Contractors who clean air ducts must show the customer what a duct looks like before and after the work. They need a small tethered four-wheeled camera crawler that drives in from an access door, shows the way ahead, and shows the way astern so that it can back out in the dark. One person carries and runs it. One job needs light on the duct's roof, the next on its floor; the light may be set outside the duct.

It works from our operator's case and 30 m tether, both in service. The case has joystick, stop switch and a PAL monitor. It gives 15 V DC on a 3 A drive feed and a 1.2 A auxiliary feed. The tether is 7.5 mm thick, weighs 50 g/m and has twelve conductors: four of 0.5 mm² for supply and return, and eight for signals. Its M20 × 1 plug fits a flanged socket with four M3 screws on a 20.6 mm square.

We are a small equipment builder with machining, sheet metal, welding, printing and electronics benches. Moulders, foundries, coaters, board makers and catalogue houses supply us.

| Need | Target or limit |
|---|---|
| Yearly volume | 100 |
| Smallest duct, light set for travel | 305 × 152 mm |
| Turn each way in a 305 mm duct | 45° at least |
| Reach, straight run | 30 m |
| Speed with all the tether in tow | 12 m/min at least |
| Debris passing under the body | 12 mm high |
| Mass without tether | 2.5 kg at most |
| Pull on the tether to recover it | 100 N |
| Light direction | 10° below level ahead to straight up |
| Power in steady driving | 30 W |
| Surroundings | −10 to 45 °C, dust and drips; wiped clean |
| Service | tyre, bulb or motor changed with hand tools |

---

**What the tether asks of four tyres**

Thirty metres weigh 1.5 kg. At a friction of 0.4 they drag with 1.5 × 9.81 × 0.4 = 5.9 N. I expect a crawler of about 2.2 kg. With a grip of 0.65 it pulls 2.2 × 9.81 × 0.65 = 14.0 N, over twice the drag.

The motors must be able to spin the tyres, because turning on the spot scrubs all four. At the 2.5 kg limit one side needs 0.65 × 12.3 N × 0.0425 m = 0.34 N m. The geared motor is rated at 0.5.

The worst structural case that the brief sets is recovery: 100 N on the tether while one wheel hangs on a flange. That wheel takes it all.

**Fitting a 305 × 152 duct**

| Question | Chosen | Set aside | Why it loses |
|---|---|---|---|
| Drive | One motor a side, at opposite ends; a chain to the other wheel | A motor for each wheel | Two motors end to end need 122 mm between their faces, against 57 here. The crawler grows to 257 mm wide and its tyre corners sweep over 320 mm |
| Motor's offset shaft | Above the motor's centre | Below it | Everything rises 14 mm, and the lamp, 25° up, reaches 160 mm |
| View and light | Fixed cameras, hand-set lamp | Powered pan, tilt or lamp | The eight signal lines are used: four for the motors, lamp, camera choice, video and its screen |
| Hull | Rolled shell between milled sides | Milled from solid | A 1.6 kg block for a shell under 0.1 kg |

The belly lies 27 mm below the axles. An 85 mm tyre leaves 15.5 mm under it, and 13.8 mm under the floor screws' heads. A 65 mm tyre would leave 5.5 mm. Bought 1:10 buggy wheels have this size, with spikes and a 12 mm hexagon drive.

The camera stands 9 mm left of the middle. The rear housing's side is then at x = −16 and the lamp's rim reaches −19, so the lamp can fold back for carrying. With a central camera the two would collide.

**Keeping wheel loads out of the gearbox**

A 37 mm, 12 V motor turns at 60 rpm unloaded, which is 16 m/min. I estimate 44.4 rpm where the tyres slip, which is 11.9 m/min. The tether takes only 5.9 / 14.0 = 0.42 of that pull, so 16.0 − 0.42 × 4.1 = 14.3 m/min remain with it in tow.

Each wheel has its own axle in two 6800 bearings, 8.5 mm apart. The tyre's middle is 33 mm outside the outer one, which therefore carries 100 × 41.5 / 8.5 = 488 N in the recovery case, against a static rating of about 830 N. In bending, the axle's weakest section is the 2 mm pin hole in its 8 mm stub: 100 N × 20 mm / 28 mm³ = 71 MPa. The wheel nut's 1 N m adds some 1250 N, or 37 MPa: 108 in all, under half the 240 MPa yield of annealed 303. But the 3 mm relief behind the thread bears 177 MPa plus the tightening twist, which may reach yield: a stronger bar or a lower torque must be settled before release. The motor's shaft slides in a D bore with 0.12 mm of play. A pilot ring centres the motor more closely than that, so the gearbox isn't forced sideways.

The 04C chain has 50 links on 12-tooth sprockets, which sets the wheelbase at 19 × 6.35 = 120.65 mm. That leaves 84 mm between the gearboxes for the 72 mm control board. An eccentric acetal guide takes up slack. From 45 to −10 °C it shrinks 12 × 0.00011 × 55 = 0.07 mm, so a disc spring, pressed down by 0.15 mm, keeps it clamped.

**A lamp that stays where it is put**

Three disc springs squeeze the stalk against an acetal disc with 135 N. Friction is about 135 × 0.2 × 5.5 mm × 2 faces = 0.3 N m. With all its 0.08 kg at the far end, 90 mm out, the lamp would need 0.07. Washers keyed to the pin stop the stalk from working the nut loose. The deck limits the swing to 15° below level ahead and 5° below level astern.

**Pulling it out by the tail**

The tether pulls 9.5 mm below the deck's top. The tail box tips about its ledge's front edge, 4.5 mm ahead of its screws: 950 / 4.5 = 211 N, shared by two M4. The box's bottom is 32 mm above the floor, because the tail stands 4 mm behind the tyres and would meet a step first.

**Dust, drips and wires**

A sponge cord seals each side plate in the shell, and a foam gasket seals the deck. Slit foam plugs close the harness's two passages. Felt guards the bearings, and an O-ring the lens hood.

The harness runs from the tail box under the rear camera and down through the deck to the board. Only the two motors' leads join deck and hull. They are about 250 mm long, so the deck can lie beside the hull. The lamp's lead loops outside, held by two clips.

**Making a hundred a year**

No piece repays a mould. Flat work is lasered, round work turned, and the bodies with seats or pockets are milled.

| Pieces | Material | Process and what it asks |
|---|---|---|
| Hull shell | 5052-H32 | Lasered, rolled, welded; slotted holes for the scatter of rolling |
| Side plates, deck, tail box, camera block, arches | 6061-T6 | Milled; corners rounded for the cutter |
| Camera shoe, rear plate | 6061-T6 | Lasered, then tapped |
| Rear housing, joint cover, lamp bracket, rear camera plate | 5052-H32 | Lasered, bent where needed |
| Camera box | 6063-T6 tube | Sawn, drilled |
| Axles, spacers, sprockets | 303 stainless | Turned; flats, D bores and teeth milled |
| Hex hubs, pilot rings, hood, lamp stalk and head | 6061-T6 | Turned |
| Pivot pin | 42CrMo4 | Turned, zinc plated |
| Chain guides, friction disc | Acetal | Turned |
| Keyed washers; holder spring | 304 | Lasered; coiled |
| Flat seals; felt washers | Foam; felt | Cut flat |
| Control board | FR4 | Etched, populated, varnished |

Bought: wheels, motors, chains, bearings, cameras, an MR11 bulb with its holder, sockets, sponge cords, O-ring and fasteners. The rear camera has its own LEDs.

**Assembly and repair**

Each side is built up with its motor, axles and sprockets, then slid into the shell. Cameras, board and tail are built on the deck, which closes the hull. Lamp, chains and wheels come last.

A tyre comes off with one nut. For a bulb, pinch its retaining ring. For a motor, lift the deck, unplug, and undo two floor screws: that whole side slides out. The driven wheel with its hub, cross pin, chain and sprocket then comes off, to reach the motor's screws.

**Check against the brief**

| Target | Verdict |
|---|---|
| 100 a year | No moulds or dies; the bench hours aren't shown and must be worked out |
| 305 × 152 duct | Met: 192 wide, 146 high with the lamp 25° up. Above 29° it touches the roof |
| Turn 45° | About 60° before the plug's boot meets a wall; the tether's stiffness is to be tested |
| 30 m straight | 14.0 N of grip against 5.9 N of drag; to be tested |
| 12 m/min | 14.3 estimated with the tether in tow, 11.9 at the slip limit; to be tested |
| 12 mm debris | 13.8 mm on unloaded tyres; how far the spikes and foam sink is to be tested |
| 2.5 kg | About 2.2 estimated; to be weighed |
| 100 N pull | To be tested; axle, bearing and tail screws hold by calculation, except the relief behind the wheel nut's thread, which is open |
| Light direction | Met: 15° below level, past vertical; to stand upright the lamp needs a duct over 180 mm high |
| 30 W | Lamp and cameras take 1.1 A × 15 V = 16.5 W, leaving 0.45 A a motor; to be tested |
| −10 to 45 °C, dust, drips | To be tested |
| Hand-tool service | Met, if the spare motor comes with its protector, leads and plug fitted |
| Case and tether | Socket met: M20 × 1, four M3 on 20.6 mm. The bridges' limits, 2 × 1.5 A, use the whole 3 A; lamp and cameras take an estimated 1.1 of 1.2 A, and the cold bulb's inrush is still to be worked out |

**Trade-offs I accept, and a further open point**

- An elbow multiplies the drag by about 1.9. One at full length needs 11.2 N of the 14.0, to be tested; two shorten the reach.
- On a 25 mm step the belly grounds before the second pair of wheels climbs.
- Open: a 300 mm fall brings 2.2 × 9.81 × 0.3 = 6.5 J. The tyre is 11.5 mm deep, so one wheel taking it all sees at least 560 N. That puts 400 MPa or more in the axle, past its yield, and the bearings reach their static rating at 170 N and may be dented. If the buyer wants such a fall survived, both must grow.
- A jammed motor takes about 13 W until the protector on its can opens at 90 °C.
- The lamp can't be re-aimed during a run, and the crawler must not be hosed down.

design.py (build123d, millimetres) builds the pieces and their assembly, and ends with product, the parts list, where each made piece names the folder of its shop programs. Its other words: bodies: what moves as one, the first standing still; joins: how the copies of a body hold; joints: a tree, each at 0 in the pose drawn; holds_by: the pair that keeps a setting, or hand, or load; flexible: thin and springy; stops: copies that meet at the end of a range; couples: gears, screws, belts and cables; rolls: how it runs on the floor; cables: drawn only; order: each copy with the way it comes from, and how far; show: about six seconds of the product at work; along: threaded on before the wire is fixed; in_place: wound, tied or threaded where it sits; yearly: how many are made in a year; spec: the ratings, loads, sizes and flows of such a product; drives: what moves each axis; tools: tool points with their payload. Part 1 of 3:

FILE: design.py
"""Tethered four-wheel duct inspection crawler. The nose points to -y, the robot's left is +x."""
import math

from build123d import *


UP = (Align.CENTER, Align.CENTER, Align.MIN)
DOWN = (Align.CENTER, Align.CENTER, Align.MAX)
CLEAR = {2: 2.4, 3: 3.4, 4: 4.5}  # clearance holes
CORE = {2: 1.6, 3: 2.5, 4: 3.3}  # tap drills
PITCH = {2: 0.4, 3: 0.5, 4: 0.7}
SINK_D = 6.8  # countersink for ISO 10642 M3
FINE_PITCH, REAM_STOCK = 1, 0.2
DRILL_POINT = 0.3  # height of a 118 degree point, in diameters

# Chain drive: 04C roller chain, 1:1
CHAIN_PITCH, CHAIN_LINKS, TEETH = 6.35, 50, 12
ROLLER_D, CHAIN_INNER_W, CHAIN_PLATE_H, CHAIN_PLATE_T, CHAIN_PIN_D, CHAIN_W = 3.3, 3.1, 6, 0.8, 2.3, 7.9
PITCH_R = CHAIN_PITCH / 2 / math.sin(math.pi / TEETH)
WHEELBASE = (CHAIN_LINKS - TEETH) / 2 * CHAIN_PITCH
AXLE_Y = WHEELBASE / 2
CHAIN_X = 56
TOOTH_W, SPROCKET_D = 2.8, 28
TOOTH_TAPER, GAP_W, ROLLER_PLAY = 0.7, 6.2, 0.06
GUIDE_D, GUIDE_L, GUIDE_THROW = 18, 12, 4.5
GUIDE_SPRING_D, GUIDE_SPRING_BORE, GUIDE_SPRING_T, GUIDE_SPRING_H = 8, 4.2, 0.4, 0.45  # DIN 2093 A, 0.6 high when free; it keeps the guide clamped as the acetal creeps and shrinks in the cold
GUIDE_WASHER_D, GUIDE_WASHER_BORE, GUIDE_WASHER_T = 8, 4.1, 0.5  # DIN 988, under the spring's rim

# Wheels: 1:10 buggy wheels with a 12 mm hexagon drive
TYRE_D, TYRE_W, TRACK = 85, 31, 160
AXLE_Z = TYRE_D / 2
CROWN_R, SHOULDER_R, TYRE_WALL = 40.3, 38.2, 1.6
SPIKE_ROOT_D, SPIKE_TIP_D, SPIKE_H, SPIKE_ROWS = 2.8, 1.6, 2.4, 44
RIB_R, RIB_D = 35.5, 0.8  # the bead on each sidewall
SPIKE_PLACES = (-13.4, -6.4, 3.7, 10.8)  # across the tread; every second row is mirrored
RIM_D, BEAD_D, RIM_WALL = 62, 56, 1.5
RIM_BOSS_D, RIM_BOSS_Z, RIM_SEAT_Z, RIM_FACE_Z = 17, 0, 6, 9.5  # from the tyre's middle
HEX_AF = 12
RIM_HOLE_D, RIM_NIP = 6.5, 0.05  # the rim is drilled out for the hub's collar; the nut nips its web with 14 MPa
WHEEL_NUT_FLANGE_D, WHEEL_NUT_FLANGE_T = 10, 0.5

# Gearmotor, 37 mm with its shaft off centre
GEARBOX_D, GEARBOX_L, CAN_D, CAN_L, SHAFT_OFFSET = 37, 24, 34.5, 30.8, 7
SHAFT_D, SHAFT_FLAT, SHAFT_L, SHAFT_FLAT_L, MOTOR_BOSS_D, MOTOR_BOSS_H = 6, 5.5, 21, 12, 12, 6
MOTOR_RING_D, TERMINAL_SPAN, TERMINAL_L, TERMINAL_T = 31, 22, 6, 0.5
MOTOR_X = 28.5  # its face
SOLDER_BACK = GEARBOX_L + CAN_L + TERMINAL_L - 1.5  # from the face to where leads and capacitor sit
PROTECTOR_L, PROTECTOR_W, PROTECTOR_T, PROTECTOR_BACK, PROTECTOR_LEADS = 15, 7, 3.5, 50, 3.4  # bimetal cut-out on the can; its leads' end from the face, and their span
MOTOR_HOLES = [(MOTOR_RING_D / 2 * math.cos(math.radians(a)), MOTOR_RING_D / 2 * math.sin(math.radians(a))) for a in (30, 150, 270)]

# Hull
NOSE_R, HULL_W, SHELL_T = 20, 96, 1
HULL_Z = AXLE_Z - SHAFT_OFFSET
SIDE_X = HULL_W / 2
FLANGE_T, FLANGE_EDGE_R = 3, 1.5
SPIGOT_L, SPIGOT_PLAY, SPIGOT_LEAD_IN = 11, 0.05, 1  # the thin shell springs to the spigot's height
ROLL_PLAY = 0.5  # at nose and tail and in each screw hole, for the scatter of rolling
SHELL_W = HULL_W - 2 * FLANGE_T
SPIGOT_R, SPIGOT_END = NOSE_R - SHELL_T - SPIGOT_PLAY, AXLE_Y - ROLL_PLAY
SIDE_T = FLANGE_T + SPIGOT_L
MOTOR_SEAT = SIDE_X - MOTOR_X
HATCH_W, HATCH_L, HATCH_R = 66, 96, 5
CORD_D, CORD_GAP, CORD_GROOVE_W, CORD_X = 1.5, 1, 2.2, 37.2  # a sponge cord round each spigot, inboard of the screws and squeezed by a third
CORD_FLOOR_R = NOSE_R - SHELL_T - CORD_GAP
SHELL_LEAD_IN, SHELL_LEAD_ANGLE = 0.5, 30  # eases the cord in
SIDE_POCKET_L, SIDE_POCKET_H, SIDE_POCKET_R, SIDE_POCKET_AT = 32, 32, 5.5, 20.5
RAIL_X, RAIL_SCREW_Y, RAIL_THREAD_L = 41.5, 41, 6.5
PILOT_L, PILOT_PLAY, PILOT_BORE = 6.3, 0.02, 12.05  # centres the gearmotor's boss in the bearing seat
MOTOR_CBORE_D, MOTOR_CBORE_H = 6.2, 2  # the gearbox takes 3 mm of screw at most
SMALL_LEAD_IN, LEAD_IN, SHAFT_LEAD_IN, THREAD_LEAD_IN = 0.3, 0.4, 0.5, 0.7

# Axles in sealed 6800 bearings; the wheel nut, at 1 N m, seats on the hub's collar and clamps hub, sprocket, inner rings and spacer against the axle's head
BEARING_BORE, BEARING_D, BEARING_W = 10, 19, 5
BOSS_D, BOSS_H = 22.5, 3.5  # takes the outer bearing toward the wheel
LIP_T, LIP_D, FELT_T, FELT_D, FELT_BORE = 1, 13.4, 1, 17, 12.2
SPACER_D, SPACER_BORE, SPACER_L = 12.8, 10.05, 3.5
BEARING_OUT = SIDE_X + BOSS_H - LIP_T - FELT_T
BEARING_IN = BEARING_OUT - 2 * BEARING_W - SPACER_L
SPROCKET_HUB_L = CHAIN_X - TOOTH_W / 2 - BEARING_OUT
GROOVE_D, GROOVE_W, SNAP_T, SNAP_BORE = 19.6, 1.1, 1, 16.1  # snap ring SB 19
AXLE_HEAD_D, AXLE_HEAD_T, JOURNAL_D, STUB_D, STUB_PLAY = 12.5, 1, 9.99, 8, 0.04
HUB_X = CHAIN_X + TOOTH_W / 2
HUB_L = TRACK / 2 + RIM_SEAT_Z - HUB_X
HUB_CHAMFER, HUB_BORE_L, HUB_RUN_OUT = 0.5, 25, 0.5
COLLAR_D, COLLAR_BORE, COLLAR_L = 6.2, 4.2, RIM_FACE_Z - RIM_SEAT_Z - RIM_NIP
JOURNAL_L, STUB_END, AXLE_L = 21, 46, 60  # from the head's shoulder
RELIEF_D, RELIEF_W = 3, 1.5  # behind an M4 thread
AXLE_FLAT, AXLE_FLAT_L, SPROCKET_PLAY = 9, 7.8, 0.04  # drives the sprocket by its D bore
AXLE_BORE_L, AXLE_BORE_PLAY, AXLE_CORNER_R = 15, 0.12, 1.6  # D bore for the gearmotor's shaft
AXLE_PILOT_D, AXLE_MOUTH_D, AXLE_MOUTH_L = 4.9, 7.2, 3
CROSS_PIN_D, CROSS_PIN_L, CROSS_PIN_AT, SLOT_W, SLOT_H = 2, 12, 24, 2.1, 4

# Deck
DECK_W, DECK_T, DECK_R, DECK_FRONT = 94, 6, 3, -76
DECK_REAR = 81
DECK_Z = HULL_Z + NOSE_R
DECK_TOP = DECK_Z + DECK_T
GASKET_W, GASKET_T, GASKET_GROOVE, GASKET_OUT_W, GASKET_OUT_L, GASKET_R, GASKET_PLAY = 4.5, 1.5, 1, 76.5, 107, 10, 0.4
WAY_W, WAY_L, WAY_R, WAY_Y, WAY_LEDGE = 26, 8, 3.5, 40, 2  # cable way; the shoe's is wider by the ledge
SEAL_FOAM, SEAL_SQUEEZE, WAY_SQUEEZE, SLIT_W, WAY_SLIT_L = 6, 0.4, 1.9, 1.1, 25  # foam plugs that slip over the wires; the squeeze shuts their mouths

# Camera unit
CAMERA_X = 9
BOX, BOX_WALL, BOX_R, BOX_L, BOX_FRONT = 50, 2, 2, 40, -38
CAMERA_Z = DECK_TOP + BOX / 2
HOUSING_REAR = 72
SHOE_T, SHOE_FRONT, SHOE_R, SHOE_PLAY = 3, -74.8, 4.5, 0.25  # let into the deck
SHOE_SCREW_PAIRS = ((28.5, -72), (39, 41))  # span and place
BLOCK_PLAY, BLOCK_R = 0.2, 1  # the block lies on the box's floor
BLOCK = BOX - 2 * (BOX_WALL + BLOCK_PLAY)
BLOCK_L, BLOCK_WALL, BLOCK_POCKET, BLOCK_POCKET_R = 22, 9, 34.5, 3.5
SIDE_SCREW_BACK, SIDE_SCREW_UP = 17.5, 5
FOOT_SCREW_SPAN = 20
CAMERA_BOARD, CAMERA_HOLES, CAMERA_THREAD_L = 32, 28, 5.4  # 32 mm board camera
CAMERA_PLUG_AT, CAMERA_PLUG_H, CAMERA_LEAD_HOLE = (6, -8), 5, 1.8
HOOD_D, HOOD_L, HOOD_EDGE_R = 40, 42, 2.5
HOOD_BORE = 29
HOOD_THREAD, HOOD_SPIGOT, HOOD_RELIEF_D, HOOD_RELIEF_AT, HOOD_RELIEF_W = 33, 8.5, 31.6, 0.9, 2  # M33 x 1; its land ends inside the O-ring's seat
ORING_CORD, ORING_SEAT_D, ORING_SEAT_H = 1.5, 37, 1.15
RECESS_D, RECESS_H, APERTURE_D, APERTURE_T = 33.5, 4, 21, 2
WINDOW_D, WINDOW_T, SEAL_T = 31.5, 2, 0.5
LENS_D, CS_FLANGE, FRONT_GLASS_D, REAR_GLASS_D = 27.6, 12.5, 12, 7  # CS mount
LENS_L = BLOCK_WALL + HOOD_L - RECESS_H - 0.5  # from the camera's board
HOUSING_H, HOUSING_T, HOUSING_FRONT = 48, 1.5, BOX_FRONT + BOX_L + 0.2
COVER_T, COVER_FRONT, COVER_L, COVER_PLAY = 2, -5, 31, 0.1
COVER_SEAL_W, COVER_SEAL_L, COVER_SEAL_T = 46, 22, 3
ARCH_W, ARCH_H, ARCH_T, ARCH_R = 46.8, 46.4, 15, 2.5
ARCH_GAP_W, ARCH_GAP_H, ARCH_GAP_R = 32, 39, 4.5
ARCH_LEG = (ARCH_W + ARCH_GAP_W) / 4
ARCH_SIDE_HOLES = ((-4.5, 24), (4.5, 42.5))  # along the robot and above the deck
ARCH_FOOT_THREAD, ARCH_SIDE_THREAD, ARCH_FACE_THREAD, ARCH_FACE_Z = 10.5, 6, 7, 26
FACE_T = 2  # rear camera plate
ARCH_YS = (26.5, HOUSING_REAR - FACE_T - ARCH_T / 2)
REAR_CAMERA_W, REAR_CAMERA_H, REAR_CAMERA_L, REAR_LENS_D, REAR_CAMERA_HOLES = 28, 22, 16, 14, 17
LED_D, LED_H, LED_SPAN, LED_PITCH, LED_PLAY = 3, 3.5, 22.4, 4.5, 0.6  # the rear camera's own lights, two on each side of its lens
NOTCH_W, NOTCH_H, TAIL_SLIT_L = 26, 8.5, 20  # harness way from the tail box, wide enough for the plugs

# Tail box with the sockets, high enough to back over a 25 mm step
TAIL_W, TAIL_BOTTOM, TAIL_LEDGE_H, TAIL_L, TAIL_R = 68, 32, 11, 23, 4
TAIL_TOP = DECK_TOP + TAIL_LEDGE_H
TAIL_H, TAIL_Z = TAIL_TOP - TAIL_BOTTOM, (TAIL_TOP + TAIL_BOTTOM) / 2
TAIL_LEDGE = DECK_REAR - HOUSING_REAR
TAIL_WALL, TAIL_POCKET_W, TAIL_POCKET_H, TAIL_POCKET_R = 3, 54, 35.5, 4.5
TAIL_BAY_W, TAIL_BAY_H = 63, 22  # the pocket between the screw bosses
TAIL_SLOT_H, TAIL_SLOT_R, TAIL_SCREW_SPAN = 12, 3.5, 56
PLATE_T, PLATE_SCREW_W, PLATE_SCREW_H, PLATE_THREAD_L = 3, 60, 30, 6.5
PLATE_Y = DECK_REAR + TAIL_L
TETHER_X, LAMP_SOCKET_X, SOCKET_Z = 7, -18.5, 52
TETHER_FLANGE, TETHER_FLANGE_T, TETHER_HOLES, TETHER_HOLE_D = 26.2, 1.6, 20.6, 16.4
TETHER_NOSE, TETHER_CUPS, TETHER_PLUG_L, TETHER_D = 12, 10.5, 62, 7.5
TETHER_PIN_RINGS, LAMP_PINS = ((5.4, 9), (1.9, 3)), (1.7, 3, 30)  # radius, count, first angle
LAMP_SOCKET_HOLE_D, LAMP_SOCKET_CUPS, LAMP_PLUG_IN, LAMP_PLUG_L = 10.2, 15, 3.5, 43  # M8 panel socket and plug

# Lamp
LAMP_X, PIVOT_Y, PIVOT_Z, LAMP_ANGLE, LAMP_L = -40, -21, 90, 25, 90
STALK_D, STALK_L = 21, 59
STALK_TAIL, STALK_TAIL_R, STALK_FLATS, STALK_FLAT_L, STALK_BORE, STALK_FLOOR = 12, 1.5, 11, 8, 12, 10.5
LAMP_THREAD, LAMP_SPIGOT, LAMP_RELIEF_D, LAMP_RELIEF_W = 18, 5, 16.6, 1.5  # M18 x 1; it ends behind the bulb's bowl
LEAD_D, LEAD_AT = 3, 14  # the lead leaves the stalk's back just ahead of the pivot
GROMMET_D, GROMMET_L, GROMMET_LIP_D, GROMMET_LIP_T, TIE_AT = 6, 5.8, 7.4, 1.2, 1
CLIP_X, CLIP_Y, CLIP_D, CLIP_W, CLIP_T, CLIP_SCREW_OUT = -17.7, 79, 2.8, 7, 1.2, 8  # two clips grip the lead
HEAD_D, HEAD_NECK_D, HEAD_L, HEAD_RIM_L, HEAD_EDGE_R, HEAD_NECK_R = 42, 24.5, LAMP_L - STALK_L, 5, 2, 2
HEAD_THREAD_L, HEAD_THROAT_D, HEAD_BOWL_Z, HEAD_LIP = 5, 22, 22, 0.8
RING_T, RING_BORE, RING_GROOVE_D, RING_GROOVE_W = 1, 33.6, 36.6, 1.2
BULB_D, BULB_RIM_T, BULB_BORE = 35, 2, 35.6  # MR11 reflector bulb
BULB_L = 38  # from the rim's front to the pins' tips; as sold 35 to 41
BULB_PIN_D, BULB_PIN_L, BULB_PIN_SPAN = 1, 6, 4  # GU4
CONTACT_D, CONTACT_L, CONTACT_FOOT_D, CONTACT_FOOT_L, CONTACT_SLIT, CONTACT_GRIP = 1.4, 8, 2, 1.5, 0.3, 0.05  # the holder's slit contacts spring open on the pins
BULB_NECK, BULB_BASE = -16, BULB_RIM_T + BULB_PIN_L - BULB_L  # from the back of the bulb's rim
BULB_AT = LAMP_L - HEAD_LIP - RING_T - BULB_RIM_T
HOLDER_D, HOLDER_L, HOLDER_BORE = 14, 10, 14.5  # it slides in the stalk, and its spring holds the bulb's rim against the ring
COIL_D, COIL_WIRE, COIL_TURNS, COIL_FREE, COIL_FITTED = 13.8, 0.9, 5, 26, 14  # 4.8 N behind the shortest bulb, 8 N behind the longest
HOLDER_BACK = BULB_AT + BULB_BASE - HOLDER_L
COIL_SEAT = HOLDER_BACK - COIL_FITTED
RING_GAP, EAR_L, EAR_W, EAR_LIFT = 30, 2.5, 1.5, 1.3  # the gap in degrees; the ears stand clear of the bulb's glass
PIVOT_D, PIVOT_PRESS, PIVOT_PLAY, PIVOT_HEAD_D, PIVOT_HEAD_T, PIVOT_L = 6, 0.04, 0.06, 12, 2, 32.5
DISC_D, DISC_T, DISC_BORE = 15, 5.5, 6.1
BRACKET_T, BRACKET_R, BRACKET_L, BRACKET_FOOT, BRACKET_SCREW_OUT, BRACKET_SCREW_SPAN = 5, 7.5, 28, 18, 12, 16
BRACKET_X = LAMP_X + STALK_FLATS / 2 + DISC_T  # the upright's face toward the lamp
KEY_D, KEY_T, KEY_FLATS, KEY_FLAT_L, KEY_PLAY, KEY_TAKE_UP = 13, 1.5, 4.4, 5, 0.3, 0.5  # a keyed washer on each side of the springs
SPRING_D, SPRING_BORE, SPRING_T, SPRING_H, SPRINGS = 12.5, 6.2, 0.35, 0.55, 3  # DIN 2093 C, 0.8 high when free: 135 N over 0.75 mm in series
PIVOT_STACK_L = 2 * KEY_T + SPRINGS * SPRING_H
PIVOT_JOURNAL_L = BRACKET_T + DISC_T + STALK_FLATS + PIVOT_STACK_L - KEY_TAKE_UP

# Control board; it hangs under the deck with its parts down
BOARD_W, BOARD_L, BOARD_T, BOARD_R, BOARD_HOLE_D = 58, 72, 1.6, 2, 3.2
BOARD_HOLES = [(x, y) for x in (-25, 25) for y in (-32, 32)]
STANDOFF_AF, STANDOFF_L, STANDOFF_STUD, STANDOFF_THREAD_L, STUD_HOLE_D = 5.5, 8, 5, 6, 4
BOARD_Z = DECK_Z - STANDOFF_L
XH_PITCH, XH_H, XH_FLOOR, XH_MATED_H = 2.5, 7, 2, 9.8  # JST XH
SOCKETS = {"power": (-12, 6), "signal": (13, 6), "right motor": (13, -31), "left motor": (-13, 31), "lamp": (-13, -31), "front camera": (1, 31), "rear camera": (14, 31)}

# Places that several pieces share
GUIDE_UP = SHAFT_OFFSET + PITCH_R - (CHAIN_PLATE_H + GUIDE_D) / 2 + GUIDE_THROW + 0.15
SHOE_L, SHOE_Y = HOUSING_REAR - SHOE_FRONT, (HOUSING_REAR + SHOE_FRONT) / 2
COVER_W, COVER_H = BOX + 2 * (COVER_T + COVER_PLAY), BOX + COVER_T
RAIL_SCREWS = [(x, y) for x in (RAIL_X, -RAIL_X) for y in (-RAIL_SCREW_Y, RAIL_SCREW_Y)]
SHOE_SCREWS = [(CAMERA_X + s * span / 2, y) for span, y in SHOE_SCREW_PAIRS for s in (-1, 1)]
FOOT_SCREWS = [(s * FOOT_SCREW_SPAN / 2, BOX_FRONT + SIDE_SCREW_BACK) for s in (-1, 1)] + [(s * ARCH_LEG, y) for y in ARCH_YS for s in (-1, 1)]
HOUSING_SCREWS = [(y + along, z) for y in ARCH_YS for along, z in ARCH_SIDE_HOLES]
BRACKET_SCREWS = [(BRACKET_X - BRACKET_SCREW_OUT, PIVOT_Y + s * BRACKET_SCREW_SPAN / 2) for s in (-1, 1)]
LEDGE_Y = DECK_REAR - TAIL_LEDGE / 2
TAIL_SCREWS = [(s * TAIL_SCREW_SPAN / 2, LEDGE_Y) for s in (-1, 1)]
CLIP_SCREW = (CLIP_X + CLIP_SCREW_OUT, CLIP_Y)
TAIL_SLOT_Y = DECK_TOP + NOTCH_H - TAIL_SLOT_H / 2 - TAIL_Z
TETHER_AT, LAMP_SOCKET_AT = (-TETHER_X, SOCKET_Z - TAIL_Z), (-LAMP_SOCKET_X, SOCKET_Z - TAIL_Z)


def square(side):
    return [(x * side / 2, y * side / 2) for x, y in ((1, 1), (-1, 1), (-1, -1), (1, -1))]


def turned(*points):
    """Half section of a turned piece from (diameter, z) corners."""
    with BuildSketch(Plane.XZ) as section:
        Polygon(*[(d / 2, z) for d, z in points], align=None)
    return section.sketch


def rim_edge(part, d, z):
    """The round edge of that diameter at that height."""
    return [e for e in part.edges().filter_by(GeomType.CIRCLE) if abs(e.radius - d / 2) < 1e-3 and abs(e.arc_center.Z - z) < 1e-3]


def tapped_hole(size, length):
    """A blind thread down from z = 0, with the tap drill's run-out and point."""
    core, deep = CORE[size], length + 3 * PITCH[size]
    with BuildPart(mode=Mode.PRIVATE) as hole:
        revolve(turned((0, 0), (size, 0), (size, -length), (core, -length), (core, -deep), (0, -deep - DRILL_POINT * core)), Axis.Z)
    return hole.part


def facing(origin, normal):
    return Plane(origin, z_dir=normal).location


# ---------------------------------------------------------------- hull

def make_hull_shell():
    """One rolled sheet: floor, round nose and tail, and the rim of the hatch, in whose middle its ends are butt-welded and dressed flush."""
    with BuildPart() as shell:
        with BuildSketch(Plane.YZ):
            SlotCenterToCenter(WHEELBASE, 2 * NOSE_R)
            SlotCenterToCenter(WHEELBASE, 2 * (NOSE_R - SHELL_T), mode=Mode.SUBTRACT)
        extrude(amount=SHELL_W / 2, both=True)
        for s in (-1, 1):
            with BuildSketch(Plane((s * SHELL_W / 2, 0, 0), (0, 1, 0), (-s, 0, 0))):
                SlotCenterToCenter(WHEELBASE, 2 * (NOSE_R - SHELL_T + SHELL_LEAD_IN))
            extrude(amount=2 * SHELL_T, taper=SHELL_LEAD_ANGLE, mode=Mode.SUBTRACT)
        with BuildSketch():
            RectangleRounded(HATCH_W, HATCH_L, HATCH_R)
        extrude(amount=NOSE_R, mode=Mode.SUBTRACT)
        for way, play in ((-1, ROLL_PLAY), (1, 2 * ROLL_PLAY)):  # the upper slots lie beyond the rolls
            with BuildSketch():
                with Locations(*RAIL_SCREWS):
                    SlotCenterToCenter(2 * play, CLEAR[3], rotation=90)
            extrude(amount=way * NOSE_R, mode=Mode.SUBTRACT)
    return shell.part


def make_side_plate():
    """Outer face on z = 0, y up; the motor's boss is at +x."""
    axles = [(x, SHAFT_OFFSET) for x in (-AXLE_Y, AXLE_Y)]
    with BuildPart() as plate:
        with BuildSketch():
            SlotCenterToCenter(WHEELBASE, 2 * NOSE_R)
        extrude(amount=-FLANGE_T)
        fillet(plate.edges().group_by(Axis.Z)[-1], FLANGE_EDGE_R)
        with BuildSketch(Plane.XY.offset(-FLANGE_T)):
            SlotCenterToCenter(2 * SPIGOT_END, 2 * SPIGOT_R)
        extrude(amount=-SPIGOT_L)
        chamfer(plate.edges().group_by(Axis.Z)[0], SPIGOT_LEAD_IN)
        with Locations((SPIGOT_END, 0, -FLANGE_T)):
            Box(SPIGOT_R, 2 * SPIGOT_R, SPIGOT_L, align=(Align.MAX, Align.CENTER, Align.MAX))
            Cylinder(SPIGOT_R, MOTOR_SEAT - FLANGE_T - SPIGOT_LEAD_IN, align=DOWN)
        with Locations((SPIGOT_END, 0, -MOTOR_SEAT)):
            Cone(SPIGOT_R - SPIGOT_LEAD_IN, SPIGOT_R, SPIGOT_LEAD_IN, align=UP)
        with Locations(*[(SPIGOT_END - SPIGOT_R, s * (SPIGOT_R + SPIGOT_LEAD_IN), -SIDE_T) for s in (-1, 1)]):  # the lead-in runs out before the boss
            Cone(2 * SPIGOT_LEAD_IN, 0, 2 * SPIGOT_LEAD_IN, align=UP, mode=Mode.SUBTRACT)
        with BuildSketch(Plane.XY.offset(CORD_X - SIDE_X)):
            SlotCenterToCenter(WHEELBASE, 2 * NOSE_R)
            SlotCenterToCenter(WHEELBASE, 2 * CORD_FLOOR_R, mode=Mode.SUBTRACT)
        extrude(amount=CORD_GROOVE_W / 2, both=True, mode=Mode.SUBTRACT)
        with BuildSketch(Plane.XY.offset(-FLANGE_T)):
            with GridLocations(2 * SIDE_POCKET_AT, 0, 2, 1):
                RectangleRounded(SIDE_POCKET_L, SIDE_POCKET_H, SIDE_POCKET_R)
        extrude(amount=-SPIGOT_L, mode=Mode.SUBTRACT)
        with Locations(*axles):
            Cylinder(BOSS_D / 2, BOSS_H, align=UP)
            Hole(LIP_D / 2)
            with Locations((0, 0, BOSS_H - LIP_T)):
                Cylinder(FELT_D / 2, FELT_T, align=DOWN, mode=Mode.SUBTRACT)
            with Locations((0, 0, BEARING_OUT - SIDE_X)):
                Cylinder(BEARING_D / 2, BEARING_OUT - MOTOR_X, align=DOWN, mode=Mode.SUBTRACT)
            with Locations((0, 0, BEARING_IN - SIDE_X)):
                Cylinder(GROOVE_D / 2, GROOVE_W, align=DOWN, mode=Mode.SUBTRACT)
        chamfer(rim_edge(plate.part, BEARING_D, -SIDE_T) + rim_edge(plate.part, BEARING_D, -MOTOR_SEAT), LEAD_IN)
        with Locations(*[(AXLE_Y + x, y, BOSS_H) for x, y in MOTOR_HOLES]):
            CounterBoreHole(CLEAR[3] / 2, MOTOR_CBORE_D / 2, BOSS_H + MOTOR_CBORE_H)
        with Locations((0, GUIDE_UP)):
            Hole(4 / 2)
        with Locations(*[facing((x, s * SPIGOT_R, RAIL_X - SIDE_X), (0, s, 0)) for x in (-RAIL_SCREW_Y, RAIL_SCREW_Y) for s in (-1, 1)]):
            add(tapped_hole(3, RAIL_THREAD_L), mode=Mode.SUBTRACT)
    return plate.part


def gasket_outline(play=0.0):
    with BuildSketch(mode=Mode.PRIVATE) as frame:
        RectangleRounded(GASKET_OUT_W + 2 * play, GASKET_OUT_L + 2 * play, GASKET_R + play)
        RectangleRounded(GASKET_OUT_W - 2 * (GASKET_W + play), GASKET_OUT_L - 2 * (GASKET_W + play), GASKET_R - GASKET_W - play, mode=Mode.SUBTRACT)
    return frame.sketch


def way_outline(grown=0.0):
    with BuildSketch(mode=Mode.PRIVATE) as way:
        RectangleRounded(WAY_W + 2 * grown, WAY_L + 2 * grown, WAY_R + grown)
    return way.sketch


def make_deck():
    """The hull's lid; underside on z = 0."""
    with BuildPart() as deck:
        with BuildSketch():
            with Locations((0, (DECK_FRONT + DECK_REAR) / 2)):
                RectangleRounded(DECK_W, DECK_REAR - DECK_FRONT, DECK_R)
        extrude(amount=DECK_T)
        extrude(gasket_outline(GASKET_PLAY), amount=GASKET_GROOVE, mode=Mode.SUBTRACT)
        with BuildSketch(Plane.XY.offset(DECK_T)):
            with Locations((CAMERA_X, SHOE_Y)):
                RectangleRounded(BOX + 2 * SHOE_PLAY, SHOE_L + 2 * SHOE_PLAY, SHOE_R + SHOE_PLAY)
        extrude(amount=-SHOE_T, mode=Mode.SUBTRACT)
        chamfer(deck.edges().group_by(Axis.Z)[-1], SMALL_LEAD_IN)
        with BuildSketch():
            with Locations((CAMERA_X, WAY_Y)):
                add(way_outline())
            with Locations(*SHOE_SCREWS):
                Circle(CLEAR[3] / 2)
            with Locations(*BRACKET_SCREWS, *BOARD_HOLES):
                Circle(3 / 2)
            with Locations(*TAIL_SCREWS):
                Circle(4 / 2)
        extrude(amount=DECK_T, mode=Mode.SUBTRACT)
        with Locations(*[(x, y, DECK_T) for x, y in RAIL_SCREWS]):
            CounterSinkHole(CLEAR[3] / 2, SINK_D / 2, counter_sink_angle=90)
    return deck.part


def make_deck_gasket():
    with BuildPart() as gasket:
        extrude(gasket_outline(), amount=GASKET_T)
    return gasket.part


def make_way_seal():
    """Stuck on the deck's ledge and squeezed in the shoe's well; its slit closes round the wires."""
    with BuildPart() as seal:
        with BuildSketch():
            add(way_outline(WAY_LEDGE + WAY_SQUEEZE))
            SlotOverall(WAY_SLIT_L, SLIT_W, mode=Mode.SUBTRACT)
            Rectangle(SEAL_SQUEEZE, WAY_L, align=(Align.CENTER, Align.MIN), mode=Mode.SUBTRACT)
        extrude(amount=SEAL_FOAM)
    return seal.part


# ---------------------------------------------------------------- drive

def make_idler_axle():
    """The head's shoulder on z = 0, the wheel at +z, the sprocket's flat toward +y."""
    stub = STUB_D - STUB_PLAY
    with BuildPart() as axle:
        revolve(turned((0, -AXLE_HEAD_T), (AXLE_HEAD_D, -AXLE_HEAD_T), (AXLE_HEAD_D, 0), (JOURNAL_D, 0), (JOURNAL_D, JOURNAL_L), (stub, JOURNAL_L), (stub, STUB_END),
                       (RELIEF_D, STUB_END), (RELIEF_D, STUB_END + RELIEF_W), (4, STUB_END + RELIEF_W), (4, AXLE_L), (0, AXLE_L)), Axis.Z)
        chamfer(rim_edge(axle.part, JOURNAL_D, JOURNAL_L) + rim_edge(axle.part, stub, STUB_END) + rim_edge(axle.part, 4, AXLE_L), SHAFT_LEAD_IN)
        with Locations((0, AXLE_FLAT, JOURNAL_L)):
            Box(BEARING_BORE, BEARING_BORE, AXLE_FLAT_L, align=DOWN, mode=Mode.SUBTRACT)
        with Locations((0, 0, CROSS_PIN_AT)):
            Cylinder(CROSS_PIN_D / 2, CROSS_PIN_L, rotation=(90, 0, 0), mode=Mode.SUBTRACT)
    return axle.part


def d_bore(d, over_flat, play):
    """For a D shaft with its flat toward +y; the cutter runs out sideways at both ends of the flat."""
    r, flat = (d + play) / 2, over_flat - (d - play) / 2
    with BuildSketch(mode=Mode.PRIVATE) as bore:
        Circle(r)
        split(bisect_by=Plane.XZ.offset(AXLE_CORNER_R - flat))
        with Locations((0, flat - AXLE_CORNER_R)):
            SlotCenterToCenter(2 * math.sqrt(r ** 2 - flat ** 2), 2 * AXLE_CORNER_R)
    return bore.sketch


def make_drive_axle():
    """The same axle with a D bore, in which the gearmotor's shaft is free to slide."""
    mouth = -AXLE_HEAD_T
    with BuildPart() as axle:
        add(make_idler_axle())
        for d, deep in ((AXLE_PILOT_D, AXLE_BORE_L), (AXLE_MOUTH_D, AXLE_MOUTH_L)):
            revolve(turned((0, mouth), (d, mouth), (d, mouth + deep), (0, mouth + deep + DRILL_POINT * d)), Axis.Z, mode=Mode.SUBTRACT)
        chamfer(rim_edge(axle.part, AXLE_MOUTH_D, mouth), LEAD_IN)
        extrude(Plane.XY.offset(mouth) * d_bore(SHAFT_D, SHAFT_FLAT, AXLE_BORE_PLAY), amount=AXLE_BORE_L, dir=(0, 0, 1), mode=Mode.SUBTRACT)
    return axle.part


def ring(outer, bore, height):
    with BuildPart() as part:
        Cylinder(outer / 2, height, align=UP)
        Hole(bore / 2)
    return part.part


def make_axle_spacer():
    """Between the inner rings."""
    with BuildPart() as spacer:
        add(ring(SPACER_D, SPACER_BORE, SPACER_L))
        chamfer(rim_edge(spacer.part, SPACER_BORE, 0), SMALL_LEAD_IN)
    return spacer.part


def make_pilot_ring():
    """The gearmotor's face on z = 0, the snap ring at +z."""
    d = BEARING_D - PILOT_PLAY
    with BuildPart() as pilot:
        add(ring(d, PILOT_BORE, PILOT_L))
        chamfer(pilot.edges().group_by(Axis.Z)[-1] + rim_edge(pilot.part, PILOT_BORE, 0), LEAD_IN)
    return pilot.part


def make_felt_washer():
    return ring(FELT_D, FELT_BORE, FELT_T)


def make_hex_hub():
    """12 mm hexagon for the rim's socket; the slot at z = 0 takes the cross pin. Its closed end backs the rim's web, and the collar takes the nut's load."""
    corners = HEX_AF / math.cos(math.radians(30))
    run = (corners - HEX_AF) / 2 + HUB_CHAMFER
    core, deep = STUB_D - REAM_STOCK, HUB_BORE_L + HUB_RUN_OUT
    with BuildPart() as hub:
        with BuildSketch():
            RegularPolygon(HEX_AF / 2, 6, major_radius=False)
        extrude(amount=HUB_L)
        revolve(turned((0, 0), (corners + 1, 0), (corners + 1, HUB_L - run - 0.5), (corners - 2 * run, HUB_L), (0, HUB_L)), Axis.Z, mode=Mode.INTERSECT)
        with Locations((0, 0, HUB_L)):
            Cylinder(COLLAR_D / 2, COLLAR_L, align=UP)
        revolve(turned((0, 0), (STUB_D, 0), (STUB_D, HUB_BORE_L), (core, HUB_BORE_L), (core, deep), (0, deep + DRILL_POINT * core)), Axis.Z, mode=Mode.SUBTRACT)
        Hole(COLLAR_BORE / 2)
        chamfer(rim_edge(hub.part, STUB_D, 0), LEAD_IN)
        Box(2 * HEX_AF, SLOT_W, SLOT_H, align=UP, mode=Mode.SUBTRACT)
    return hub.part


def tooth_gap():
    """From one tooth's tip round the roller's seat to the next, about +x."""
    seat = ROLLER_D / 2 + ROLLER_PLAY
    x, y = PITCH_R - 0.45 * seat, 0.9 * seat
    return [(SPROCKET_D / 2, GAP_W / 2), (x, y), (PITCH_R - seat, 0), (x, -y), (SPROCKET_D / 2, -GAP_W / 2)]


def make_sprocket():
    """For 04C chain. Teeth centred on z = 0; the hub at -z runs in the felt and bears on the inner ring."""
    half, corners = TOOTH_W / 2, tooth_gap()
    end = -half - SPROCKET_HUB_L
    with BuildPart() as sprocket:
        revolve(turned((0, end), (SPACER_D, end), (SPACER_D, -half), (2 * PITCH_R, -half), (SPROCKET_D, TOOTH_TAPER - half),
                       (SPROCKET_D, half - TOOTH_TAPER), (2 * PITCH_R, half), (0, half)), Axis.Z)
        chamfer(rim_edge(sprocket.part, SPACER_D, end), SMALL_LEAD_IN)
        extrude(d_bore(BEARING_BORE, AXLE_FLAT, SPROCKET_PLAY), amount=-end, both=True, mode=Mode.SUBTRACT)
        with BuildSketch(mode=Mode.PRIVATE) as gap:
            with BuildLine():
                ThreePointArc(*corners[1:4])
                Polyline(*corners[3:], (SPROCKET_D / 2 + 1, 0), *corners[:2])
            make_face()
        with BuildSketch():
            with PolarLocations(0, TEETH):
                add(gap.sketch)
        extrude(amount=half, both=True, mode=Mode.SUBTRACT)
    return sprocket.part


def make_chain_guide():
    """Turned about its screw, it lifts the chain's upper run by up to twice its throw."""
    with BuildPart() as guide:
        Cylinder(GUIDE_D / 2, GUIDE_L, align=UP)
        chamfer(guide.edges().group_by(Axis.Z)[-1], LEAD_IN)
        with Locations((-GUIDE_THROW, 0)):
            Hole(CLEAR[4] / 2)
    return guide.part


# ---------------------------------------------------------------- camera unit

def make_camera_shoe():
    """Carries both cameras; underside on z = 0."""
    with BuildPart() as shoe:
        with BuildSketch():
            with Locations((0, SHOE_Y)):
                RectangleRounded(BOX, SHOE_L, SHOE_R)
            with Locations((0, WAY_Y)):
                add(way_outline(WAY_LEDGE), mode=Mode.SUBTRACT)
            with Locations(*[(x - CAMERA_X, y) for x, y in BOARD_HOLES if x > 0]):  # room for the standoffs' studs
                Circle(STUD_HOLE_D / 2, mode=Mode.SUBTRACT)
            with Locations(*[(x - CAMERA_X, y) for x, y in SHOE_SCREWS]):
                Circle(3 / 2, mode=Mode.SUBTRACT)
        extrude(amount=SHOE_T)
        with Locations(*[facing((x, y, 0), (0, 0, -1)) for x, y in FOOT_SCREWS]):
            CounterSinkHole(CLEAR[3] / 2, SINK_D / 2, counter_sink_angle=90)
    return shoe.part


def make_camera_box():
    """Square tube; its front on z = 0, y up."""
    with BuildPart() as box:
        with BuildSketch():
            RectangleRounded(BOX, BOX, BOX_R)
            Rectangle(BOX - 2 * BOX_WALL, BOX - 2 * BOX_WALL, mode=Mode.SUBTRACT)
        extrude(amount=-BOX_L)
        with Locations(*[facing(at, way) for at, way in camera_screws(BOX)]):
            Cylinder(CLEAR[3] / 2, BOX_WALL, align=DOWN, mode=Mode.SUBTRACT)
    return box.part


def camera_screws(across, drop=0.0):
    """Places and ways of the two side screws and the two foot screws, on a square of that size that lies drop below the lens."""
    return [((s * across / 2, SIDE_SCREW_UP, -SIDE_SCREW_BACK), (s, 0, 0)) for s in (-1, 1)] + [((s * FOOT_SCREW_SPAN / 2, -across / 2 - drop, -SIDE_SCREW_BACK), (0, -1, 0)) for s in (-1, 1)]


def make_camera_block():
    """The bright face on z = 0; the board camera sits in its pocket."""
    with BuildPart() as block:
        with BuildSketch():
            with Locations((0, -BLOCK_PLAY)):
                RectangleRounded(BLOCK, BLOCK, BLOCK_R)
        extrude(amount=-BLOCK_L)
        with BuildSketch(Plane.XY.offset(-BLOCK_WALL)):
            RectangleRounded(BLOCK_POCKET, BLOCK_POCKET, BLOCK_POCKET_R)
        extrude(amount=-BLOCK_L, mode=Mode.SUBTRACT)
        chamfer(block.edges().group_by(Axis.Z)[0] + block.edges().group_by(Axis.Z)[-1], LEAD_IN)
        CounterBoreHole(HOOD_THREAD / 2, ORING_SEAT_D / 2, ORING_SEAT_H)
        with Locations(*[facing((x, y, -BLOCK_WALL), (0, 0, -1)) for x, y in square(CAMERA_HOLES)]):
            add(tapped_hole(2, CAMERA_THREAD_L), mode=Mode.SUBTRACT)
        with Locations(*[facing(at, way) for at, way in camera_screws(BLOCK, BLOCK_PLAY)]):
            Cylinder(3 / 2, (BLOCK - BLOCK_POCKET) / 2 + 1, align=DOWN, mode=Mode.SUBTRACT)
    return block.part


def make_camera_seal():
    """Stuck on the block's back and squeezed in the box: it shuts the camera's pocket and the gap round the block."""
    side = BOX - 2 * (BOX_WALL - SEAL_SQUEEZE)
    with BuildPart() as seal:
        with BuildSketch():
            Rectangle(side, side)
            with Locations(CAMERA_PLUG_AT):
                Circle(CAMERA_LEAD_HOLE / 2, mode=Mode.SUBTRACT)
                Rectangle(SEAL_SQUEEZE, side, align=(Align.CENTER, Align.MAX), mode=Mode.SUBTRACT)
        extrude(amount=SEAL_FOAM)
    return seal.part


def make_lens_hood():
    """The shoulder on z = 0, the window at +z."""
    ledge = HOOD_L - RECESS_H
    relief = -HOOD_RELIEF_AT - HOOD_RELIEF_W
    with BuildPart() as hood:
        revolve(turned((HOOD_BORE, -HOOD_SPIGOT), (HOOD_THREAD, -HOOD_SPIGOT), (HOOD_THREAD, relief), (HOOD_RELIEF_D, relief), (HOOD_RELIEF_D, -HOOD_RELIEF_AT), (HOOD_THREAD, -HOOD_RELIEF_AT),
                       (HOOD_THREAD, 0), (HOOD_D, 0), (HOOD_D, HOOD_L), (RECESS_D, HOOD_L), (RECESS_D, ledge), (APERTURE_D, ledge), (APERTURE_D, ledge - APERTURE_T), (HOOD_BORE, ledge - APERTURE_T)), Axis.Z)
        fillet(rim_edge(hood.part, HOOD_D, HOOD_L), HOOD_EDGE_R)
        chamfer(rim_edge(hood.part, RECESS_D, HOOD_L), SMALL_LEAD_IN)
        chamfer(rim_edge(hood.part, HOOD_THREAD, -HOOD_SPIGOT), THREAD_LEAD_IN)
    return hood.part


def make_window_seal():
    return ring(WINDOW_D, APERTURE_D + 1, SEAL_T)


def channel(width, height, thick, length):
    """An inverted U of sheet along y from 0, its legs standing on z = 0, bent at one thickness."""
    with BuildPart() as part:
        with BuildSketch(Plane.XZ) as section:
            Rectangle(width, height, align=(Align.CENTER, Align.MIN))
            fillet(section.vertices().group_by(Axis.Y)[-1], 2 * thick)
            with Locations((0, -thick)):
                RectangleRounded(width - 2 * thick, height, thick, align=(Align.CENTER, Align.MIN), mode=Mode.SUBTRACT)
        extrude(amount=-length)
    return part.part


def make_rear_housing():
    with BuildPart() as housing:
        add(channel(BOX, HOUSING_H, HOUSING_T, HOUSING_REAR - HOUSING_FRONT))
        with BuildSketch(Plane.YZ):
            with Locations(*[(y - HOUSING_FRONT, z) for y, z in HOUSING_SCREWS]):
                Circle(CLEAR[3] / 2)
        extrude(amount=BOX, both=True, mode=Mode.SUBTRACT)
    return housing.part


def make_joint_cover():
    """Laps the joint of camera box and rear housing."""
    y, z = HOUSING_SCREWS[0]
    with BuildPart() as cover:
        add(channel(COVER_W, COVER_H, COVER_T, COVER_L))
        with BuildSketch(Plane.YZ):
            with Locations((y - COVER_FRONT, z - COVER_PLAY)):
                Circle(CLEAR[3] / 2)
        extrude(amount=BOX, both=True, mode=Mode.SUBTRACT)
    return cover.part


def make_cover_seal():
    """Squeezed between rear housing and joint cover."""
    with BuildPart() as seal:
        Box(COVER_SEAL_W, COVER_SEAL_L, COVER_SEAL_T, align=UP)
    return seal.part


def arch_outline():
    with BuildSketch(mode=Mode.PRIVATE) as outline:
        Rectangle(ARCH_W, ARCH_H, align=(Align.CENTER, Align.MIN))
        fillet(outline.vertices().group_by(Axis.Y)[-1], ARCH_R)
    return outline.sketch


def make_housing_arch():
    """Feet on y = 0; z runs toward the tail from its middle."""
    with BuildPart() as arch:
        with BuildSketch():
            add(arch_outline())
            RectangleRounded(ARCH_GAP_W, 2 * ARCH_GAP_H, ARCH_GAP_R, mode=Mode.SUBTRACT)
        extrude(amount=ARCH_T / 2, both=True)
        with Locations(*[(s * ARCH_LEG, ARCH_FACE_Z, ARCH_T / 2) for s in (-1, 1)]):
            add(tapped_hole(3, ARCH_FACE_THREAD), mode=Mode.SUBTRACT)
        with Locations(*[facing((s * ARCH_LEG, 0, 0), (0, -1, 0)) for s in (-1, 1)]):
            add(tapped_hole(3, ARCH_FOOT_THREAD), mode=Mode.SUBTRACT)
        (low_z, low_y), (high_z, high_y) = ARCH_SIDE_HOLES
        with Locations(*[facing((s * ARCH_W / 2, high_y, high_z), (s, 0, 0)) for s in (-1, 1)]):
            add(tapped_hole(3, ARCH_SIDE_THREAD), mode=Mode.SUBTRACT)
        with Locations((0, low_y, low_z)):
            Cylinder(3 / 2, ARCH_W, rotation=(0, 90, 0), mode=Mode.SUBTRACT)
    return arch.part


def make_rear_camera_plate():
    with BuildPart() as plate:
        with BuildSketch():
            add(arch_outline())
            RectangleRounded(NOTCH_W, 2 * NOTCH_H, TAIL_SLOT_R, mode=Mode.SUBTRACT)
            with Locations((0, ARCH_FACE_Z)):
                Circle(REAR_LENS_D / 2 + 0.15, mode=Mode.SUBTRACT)
                with GridLocations(2 * ARCH_LEG, 0, 2, 1):
                    Circle(CLEAR[3] / 2, mode=Mode.SUBTRACT)
                with Locations(*square(REAR_CAMERA_HOLES)):
                    Circle(CLEAR[2] / 2, mode=Mode.SUBTRACT)
                with GridLocations(LED_SPAN, 0, 2, 1):
                    SlotCenterToCenter(LED_PITCH, LED_D + LED_PLAY, rotation=90, mode=Mode.SUBTRACT)
        extrude(amount=FACE_T)
    return plate.part


# ---------------------------------------------------------------- tail

def tail_pocket():
    with BuildSketch(mode=Mode.PRIVATE) as pocket:
        RectangleRounded(TAIL_POCKET_W, TAIL_POCKET_H, TAIL_POCKET_R)
        RectangleRounded(TAIL_BAY_W, TAIL_BAY_H, TAIL_POCKET_R)
    return pocket.sketch


def make_tail_box():
    """Open to the rear at z = 0, y up; x is the robot's right. Its ledge lies on the deck."""
    with BuildPart() as box:
        with BuildSketch():
            RectangleRounded(TAIL_W, TAIL_H, TAIL_R)
        extrude(amount=-TAIL_L - TAIL_LEDGE)
        with Locations((0, TAIL_H / 2 - TAIL_LEDGE_H, -TAIL_L)):
            Box(TAIL_W, TAIL_H, TAIL_LEDGE, align=(Align.CENTER, Align.MAX, Align.MAX), mode=Mode.SUBTRACT)
        extrude(tail_pocket(), amount=TAIL_WALL - TAIL_L, mode=Mode.SUBTRACT)
        with BuildSketch(Plane.XY.offset(TAIL_WALL - TAIL_L)):
            with Locations((-CAMERA_X, TAIL_SLOT_Y)):
                RectangleRounded(NOTCH_W, TAIL_SLOT_H, TAIL_SLOT_R)
        extrude(amount=-TAIL_WALL - TAIL_LEDGE, mode=Mode.SUBTRACT)
        with GridLocations(PLATE_SCREW_W, PLATE_SCREW_H, 2, 2):
            add(tapped_hole(3, PLATE_THREAD_L), mode=Mode.SUBTRACT)
        with Locations(*[facing((x, TAIL_H / 2, y - PLATE_Y), (0, 1, 0)) for x, y in TAIL_SCREWS]):
            Cylinder(CLEAR[4] / 2, TAIL_LEDGE_H, align=DOWN, mode=Mode.SUBTRACT)
        with Locations(facing((-CLIP_SCREW[0], TAIL_H / 2, CLIP_Y - PLATE_Y), (0, 1, 0))):
            add(tapped_hole(3, PLATE_THREAD_L), mode=Mode.SUBTRACT)
    return box.part


def make_tail_seal():
    """Fills the harness way under the ledge, and presses the wires onto the deck at y = 0."""
    with BuildPart() as seal:
        with BuildSketch() as face:
            Rectangle(NOTCH_W + 2 * SEAL_SQUEEZE, NOTCH_H + 2 * SEAL_SQUEEZE, align=(Align.CENTER, Align.MIN))
            fillet(face.vertices().group_by(Axis.Y)[-1], TAIL_SLOT_R + SEAL_SQUEEZE)
            RectangleRounded(TAIL_SLIT_L, 2 * SLIT_W, SLIT_W / 2, mode=Mode.SUBTRACT)
        extrude(amount=SEAL_FOAM)
    return seal.part


def make_rear_plate():
    with BuildPart() as plate:
        with BuildSketch():
            RectangleRounded(TAIL_W, TAIL_H, TAIL_R)
            with GridLocations(PLATE_SCREW_W, PLATE_SCREW_H, 2, 2):
                Circle(CLEAR[3] / 2, mode=Mode.SUBTRACT)
            with Locations(LAMP_SOCKET_AT):
                Circle(LAMP_SOCKET_HOLE_D / 2, mode=Mode.SUBTRACT)
            with Locations(TETHER_AT):
                Circle(TETHER_HOLE_D / 2, mode=Mode.SUBTRACT)
                with Locations(*square(TETHER_HOLES)):
                    Circle(3 / 2, mode=Mode.SUBTRACT)
        extrude(amount=PLATE_T)
    return plate.part


# ---------------------------------------------------------------- lamp

def make_lamp_bracket():
    """Foot on z = 0 toward -x; the upright's face toward the lamp is x = 0."""
    height, t = PIVOT_Z - DECK_TOP, BRACKET_T
    with BuildPart() as bracket:
        with BuildSketch(Plane.XZ) as section:
            Polygon((-BRACKET_FOOT, 0), (t, 0), (t, height), (0, height), (0, t), (-BRACKET_FOOT, t), align=None)
            fillet(section.vertices().sort_by_distance((t, 0, 0))[0], BRACKET_R + t)
            fillet(section.vertices().sort_by_distance((0, t, 0))[0], BRACKET_R)
        extrude(amount=BRACKET_L / 2, both=True)
        fillet(bracket.edges().filter_by(Axis.Z).group_by(Axis.X)[0], DECK_R)
        with BuildSketch(Plane.YZ):
            with Locations((0, height)):
                Circle(BRACKET_L / 2)
        extrude(amount=t)
        with Locations(facing((t, 0, height), (1, 0, 0))):
            CounterSinkHole(PIVOT_D / 2, PIVOT_D / 2 + SMALL_LEAD_IN, counter_sink_angle=90)
        with Locations(*[(-BRACKET_SCREW_OUT, s * BRACKET_SCREW_SPAN / 2, t) for s in (-1, 1)]):
            Hole(CLEAR[3] / 2)
    return bracket.part

def make_pivot_pin():
    """The head's shoulder on z = 0: press seat, journal with two flats for the keyed washers, M4."""
    seat, journal, end = PIVOT_D + PIVOT_PRESS, PIVOT_D - PIVOT_PLAY, PIVOT_JOURNAL_L
    with BuildPart() as pin:
        revolve(turned((0, -PIVOT_HEAD_T), (PIVOT_HEAD_D, -PIVOT_HEAD_T), (PIVOT_HEAD_D, 0), (seat, 0), (seat, BRACKET_T), (journal, BRACKET_T + SMALL_LEAD_IN), (journal, end),
                       (RELIEF_D, end), (RELIEF_D, end + RELIEF_W), (4, end + RELIEF_W), (4, PIVOT_L), (0, PIVOT_L)), Axis.Z)
        chamfer(rim_edge(pin.part, journal, end), SMALL_LEAD_IN)
        chamfer(rim_edge(pin.part, 4, PIVOT_L), SHAFT_LEAD_IN)
        with Locations(*[(s * (KEY_FLATS + PIVOT_D) / 2, 0, end) for s in (-1, 1)]):
            Box(PIVOT_D, PIVOT_D, KEY_FLAT_L, align=DOWN, mode=Mode.SUBTRACT)
    return pin.part


def make_keyed_washer():
    """It can't turn on the pin, so the stalk can't work the nut loose."""
    with BuildPart() as washer:
        Cylinder(KEY_D / 2, KEY_T, align=UP)
        with BuildSketch():
            Circle((PIVOT_D - PIVOT_PLAY + KEY_PLAY) / 2)
            Rectangle(KEY_FLATS + KEY_PLAY, KEY_D, mode=Mode.INTERSECT)
        extrude(amount=KEY_T, mode=Mode.SUBTRACT)
    return washer.part


def make_friction_disc():
    with BuildPart() as disc:
        Cylinder(DISC_D / 2, DISC_T, align=UP)
        with Locations((0, 0, DISC_T)):
            CounterSinkHole(DISC_BORE / 2, DISC_BORE / 2 + LEAD_IN, counter_sink_angle=90)
    return disc.part


def make_lamp_stalk():
    """It pivots about x at the origin; the head screws on at +z."""
    end = STALK_L + LAMP_SPIGOT
    with BuildPart() as stalk:
        revolve(turned((0, -STALK_TAIL), (STALK_D, -STALK_TAIL), (STALK_D, STALK_L), (LAMP_RELIEF_D, STALK_L), (LAMP_RELIEF_D, STALK_L + LAMP_RELIEF_W), (LAMP_THREAD, STALK_L + LAMP_RELIEF_W),
                       (LAMP_THREAD, end), (HOLDER_BORE, end), (HOLDER_BORE, COIL_SEAT), (STALK_BORE, COIL_SEAT), (STALK_BORE, STALK_FLOOR), (0, STALK_FLOOR - DRILL_POINT * STALK_BORE)), Axis.Z)
        fillet(rim_edge(stalk.part, STALK_D, -STALK_TAIL), STALK_TAIL_R)
        chamfer(rim_edge(stalk.part, LAMP_THREAD, end), THREAD_LEAD_IN)
        chamfer(rim_edge(stalk.part, HOLDER_BORE, end), SMALL_LEAD_IN)
        with Locations(*[(s * (STALK_FLATS + STALK_D) / 2, 0, STALK_FLAT_L) for s in (-1, 1)]):
            Box(STALK_D, STALK_D, STALK_FLAT_L + STALK_TAIL, align=DOWN, mode=Mode.SUBTRACT)
        with Locations(facing((STALK_FLATS / 2, 0, 0), (1, 0, 0))):
            CounterSinkHole(PIVOT_D / 2, PIVOT_D / 2 + LEAD_IN, counter_sink_angle=90)
        with Locations(facing((0, STALK_D / 2, LEAD_AT), (0, 1, 0))):
            Cylinder(GROMMET_D / 2, STALK_D / 2, align=DOWN, mode=Mode.SUBTRACT)
    return stalk.part


def make_holder_spring():
    """At its fitted length."""
    return ring(COIL_D, COIL_D - 2 * COIL_WIRE, COIL_FITTED)


def make_lamp_head():
    """The neck on z = 0; the bore behind the ring's groove guides a bulb's rim of any thickness."""
    groove = HEAD_L - HEAD_LIP - RING_GROOVE_W
    with BuildPart() as head:
        revolve(turned((LAMP_THREAD, 0), (HEAD_NECK_D, 0), (HEAD_D, HEAD_L - HEAD_RIM_L), (HEAD_D, HEAD_L), (BULB_BORE, HEAD_L), (BULB_BORE, groove + RING_GROOVE_W), (RING_GROOVE_D, groove + RING_GROOVE_W),
                       (RING_GROOVE_D, groove), (BULB_BORE, groove), (BULB_BORE, HEAD_BOWL_Z), (HEAD_THROAT_D, HEAD_THREAD_L), (LAMP_THREAD, HEAD_THREAD_L)), Axis.Z)
        fillet(rim_edge(head.part, HEAD_D, HEAD_L), HEAD_EDGE_R)
        fillet(rim_edge(head.part, HEAD_NECK_D, 0), HEAD_NECK_R)
        chamfer(rim_edge(head.part, LAMP_THREAD, 0) + rim_edge(head.part, BULB_BORE, HEAD_L), SMALL_LEAD_IN)
    return head.part


def make_control_board():
    with BuildPart() as board:
        with BuildSketch():
            RectangleRounded(BOARD_W, BOARD_L, BOARD_R)
            with Locations(*BOARD_HOLES):
                Circle(BOARD_HOLE_D / 2, mode=Mode.SUBTRACT)
        extrude(amount=BOARD_T)
    return board.part


# ---------------------------------------------------------------- bought: wheels and drive

def tread_section(inset=0.0):
    """The tyre's section, radius along x, or what lies inside a wall of that thickness."""
    half, bead = TYRE_W / 2 - inset, TYRE_W / 2 - RIM_WALL - inset
    with BuildSketch(mode=Mode.PRIVATE) as section:
        with BuildLine():
            ThreePointArc((SHOULDER_R - inset, 1.5 - half), (CROWN_R - inset, 0), (SHOULDER_R - inset, half - 1.5))
            for s in (-1, 1):
                TangentArc((SHOULDER_R - inset, s * (half - 1.5)), (SHOULDER_R - 1.7 - inset, s * half), tangent=(-0.3, s))
                ThreePointArc((SHOULDER_R - 1.7 - inset, s * half), (RIM_D / 2 + 2.5, s * (half + 0.5)), (RIM_D / 2 + inset / 2, s * half))
            Polyline((RIM_D / 2 + inset / 2, half), (RIM_D / 2 + inset / 2, bead), (BEAD_D / 2, bead), (BEAD_D / 2, -bead), (RIM_D / 2 + inset / 2, -bead), (RIM_D / 2 + inset / 2, -half))
        make_face()
    return section.sketch


def make_tyre():
    half = TYRE_W / 2 - 1.5
    crown = (half ** 2 + (CROWN_R - SHOULDER_R) ** 2) / (2 * (CROWN_R - SHOULDER_R))
    spikes = []
    for row in range(SPIKE_ROWS):
        for z in SPIKE_PLACES:
            tip = min(CROWN_R - z * z / (2 * crown) + SPIKE_H, TYRE_D / 2)
            spikes.append(Rot(0, 0, row * 360 / SPIKE_ROWS) * Location((tip, 0, z * (-1) ** row), (0, 90, 0)))
    with BuildPart() as tyre:
        with BuildSketch(Plane.XZ.rotated((0, 0, 180 / SPIKE_ROWS))) as carcass:
            add(tread_section())
            add(tread_section(TYRE_WALL), mode=Mode.SUBTRACT)
            with Locations((CROWN_R, 0)):
                Rectangle(0.5, 0.4)  # the mould's seam
            with Locations((RIB_R, TYRE_W / 2 + 0.2), (RIB_R, -TYRE_W / 2 - 0.2)):
                Circle(RIB_D / 2)
        revolve(carcass.sketch, Axis.Z)
        with Locations(*spikes):
            Cone(SPIKE_ROOT_D / 2, SPIKE_TIP_D / 2, SPIKE_H + 0.9, align=DOWN)
    return tyre.part


def make_tyre_insert():
    with BuildPart() as foam:
        with BuildSketch(Plane.XZ):
            add(tread_section(TYRE_WALL))
        revolve(axis=Axis.Z)
    return foam.part


def make_rim():
    half, inner = TYRE_W / 2, BEAD_D - 2 * RIM_WALL
    with BuildPart() as rim:
        revolve(turned((RIM_HOLE_D, RIM_BOSS_Z), (RIM_BOSS_D, RIM_BOSS_Z), (RIM_BOSS_D, RIM_FACE_Z - 1.8), (inner, half - 2.8), (inner, -half), (RIM_D, -half), (RIM_D, RIM_WALL - half), (BEAD_D, RIM_WALL - half),
                       (BEAD_D, half - RIM_WALL), (RIM_D, half - RIM_WALL), (RIM_D, half), (BEAD_D + 2, half), (BEAD_D, half - 0.8), (RIM_BOSS_D, RIM_FACE_Z), (RIM_HOLE_D, RIM_FACE_Z)), Axis.Z)
        with BuildSketch(Plane.XY.offset(RIM_SEAT_Z)):
            RegularPolygon(HEX_AF / 2 + 0.05, 6, major_radius=False, rotation=30)
        extrude(amount=RIM_BOSS_Z - RIM_SEAT_Z, mode=Mode.SUBTRACT)
    return rim.part


def make_gearmotor():
    end = -GEARBOX_L - CAN_L
    with BuildPart() as motor:
        with Locations((0, -SHAFT_OFFSET, 0)):
            Cylinder(GEARBOX_D / 2, 3, align=DOWN)
            Cylinder(GEARBOX_D / 2 - 0.3, GEARBOX_L, align=DOWN)
            with Locations((0, 0, 1 - GEARBOX_L)):
                Cylinder(GEARBOX_D / 2, 1, align=DOWN)
            with Locations((0, 0, -GEARBOX_L)):
                Cylinder(CAN_D / 2, CAN_L, align=DOWN)
            with PolarLocations(MOTOR_RING_D / 2, 6, 30):
                Cylinder(3 / 2, 6, mode=Mode.SUBTRACT)
        fillet(rim_edge(motor.part, CAN_D, end), 2)
        Cylinder(MOTOR_BOSS_D / 2, MOTOR_BOSS_H, align=UP)
        Cylinder(SHAFT_D / 2 + 0.03, 2 * MOTOR_BOSS_H, mode=Mode.SUBTRACT)
        with Locations((0, -SHAFT_OFFSET, end)):
            Cylinder(5, 2.5, align=DOWN)  # rear bearing
            with GridLocations(TERMINAL_SPAN, 0, 2, 1):
                Box(TERMINAL_T, 3, TERMINAL_L, align=DOWN)
    return motor.part


def make_gearmotor_shaft():
    with BuildPart() as shaft:
        with Locations((0, 0, 0.1 - MOTOR_BOSS_H)):
            Cylinder(SHAFT_D / 2, SHAFT_L + MOTOR_BOSS_H - 0.1, align=UP)
        chamfer(shaft.edges().group_by(Axis.Z)[-1], LEAD_IN)
        with Locations((0, SHAFT_FLAT, SHAFT_L)):
            Box(SHAFT_D, SHAFT_D, SHAFT_FLAT_L, align=DOWN, mode=Mode.SUBTRACT)
    return shaft.part
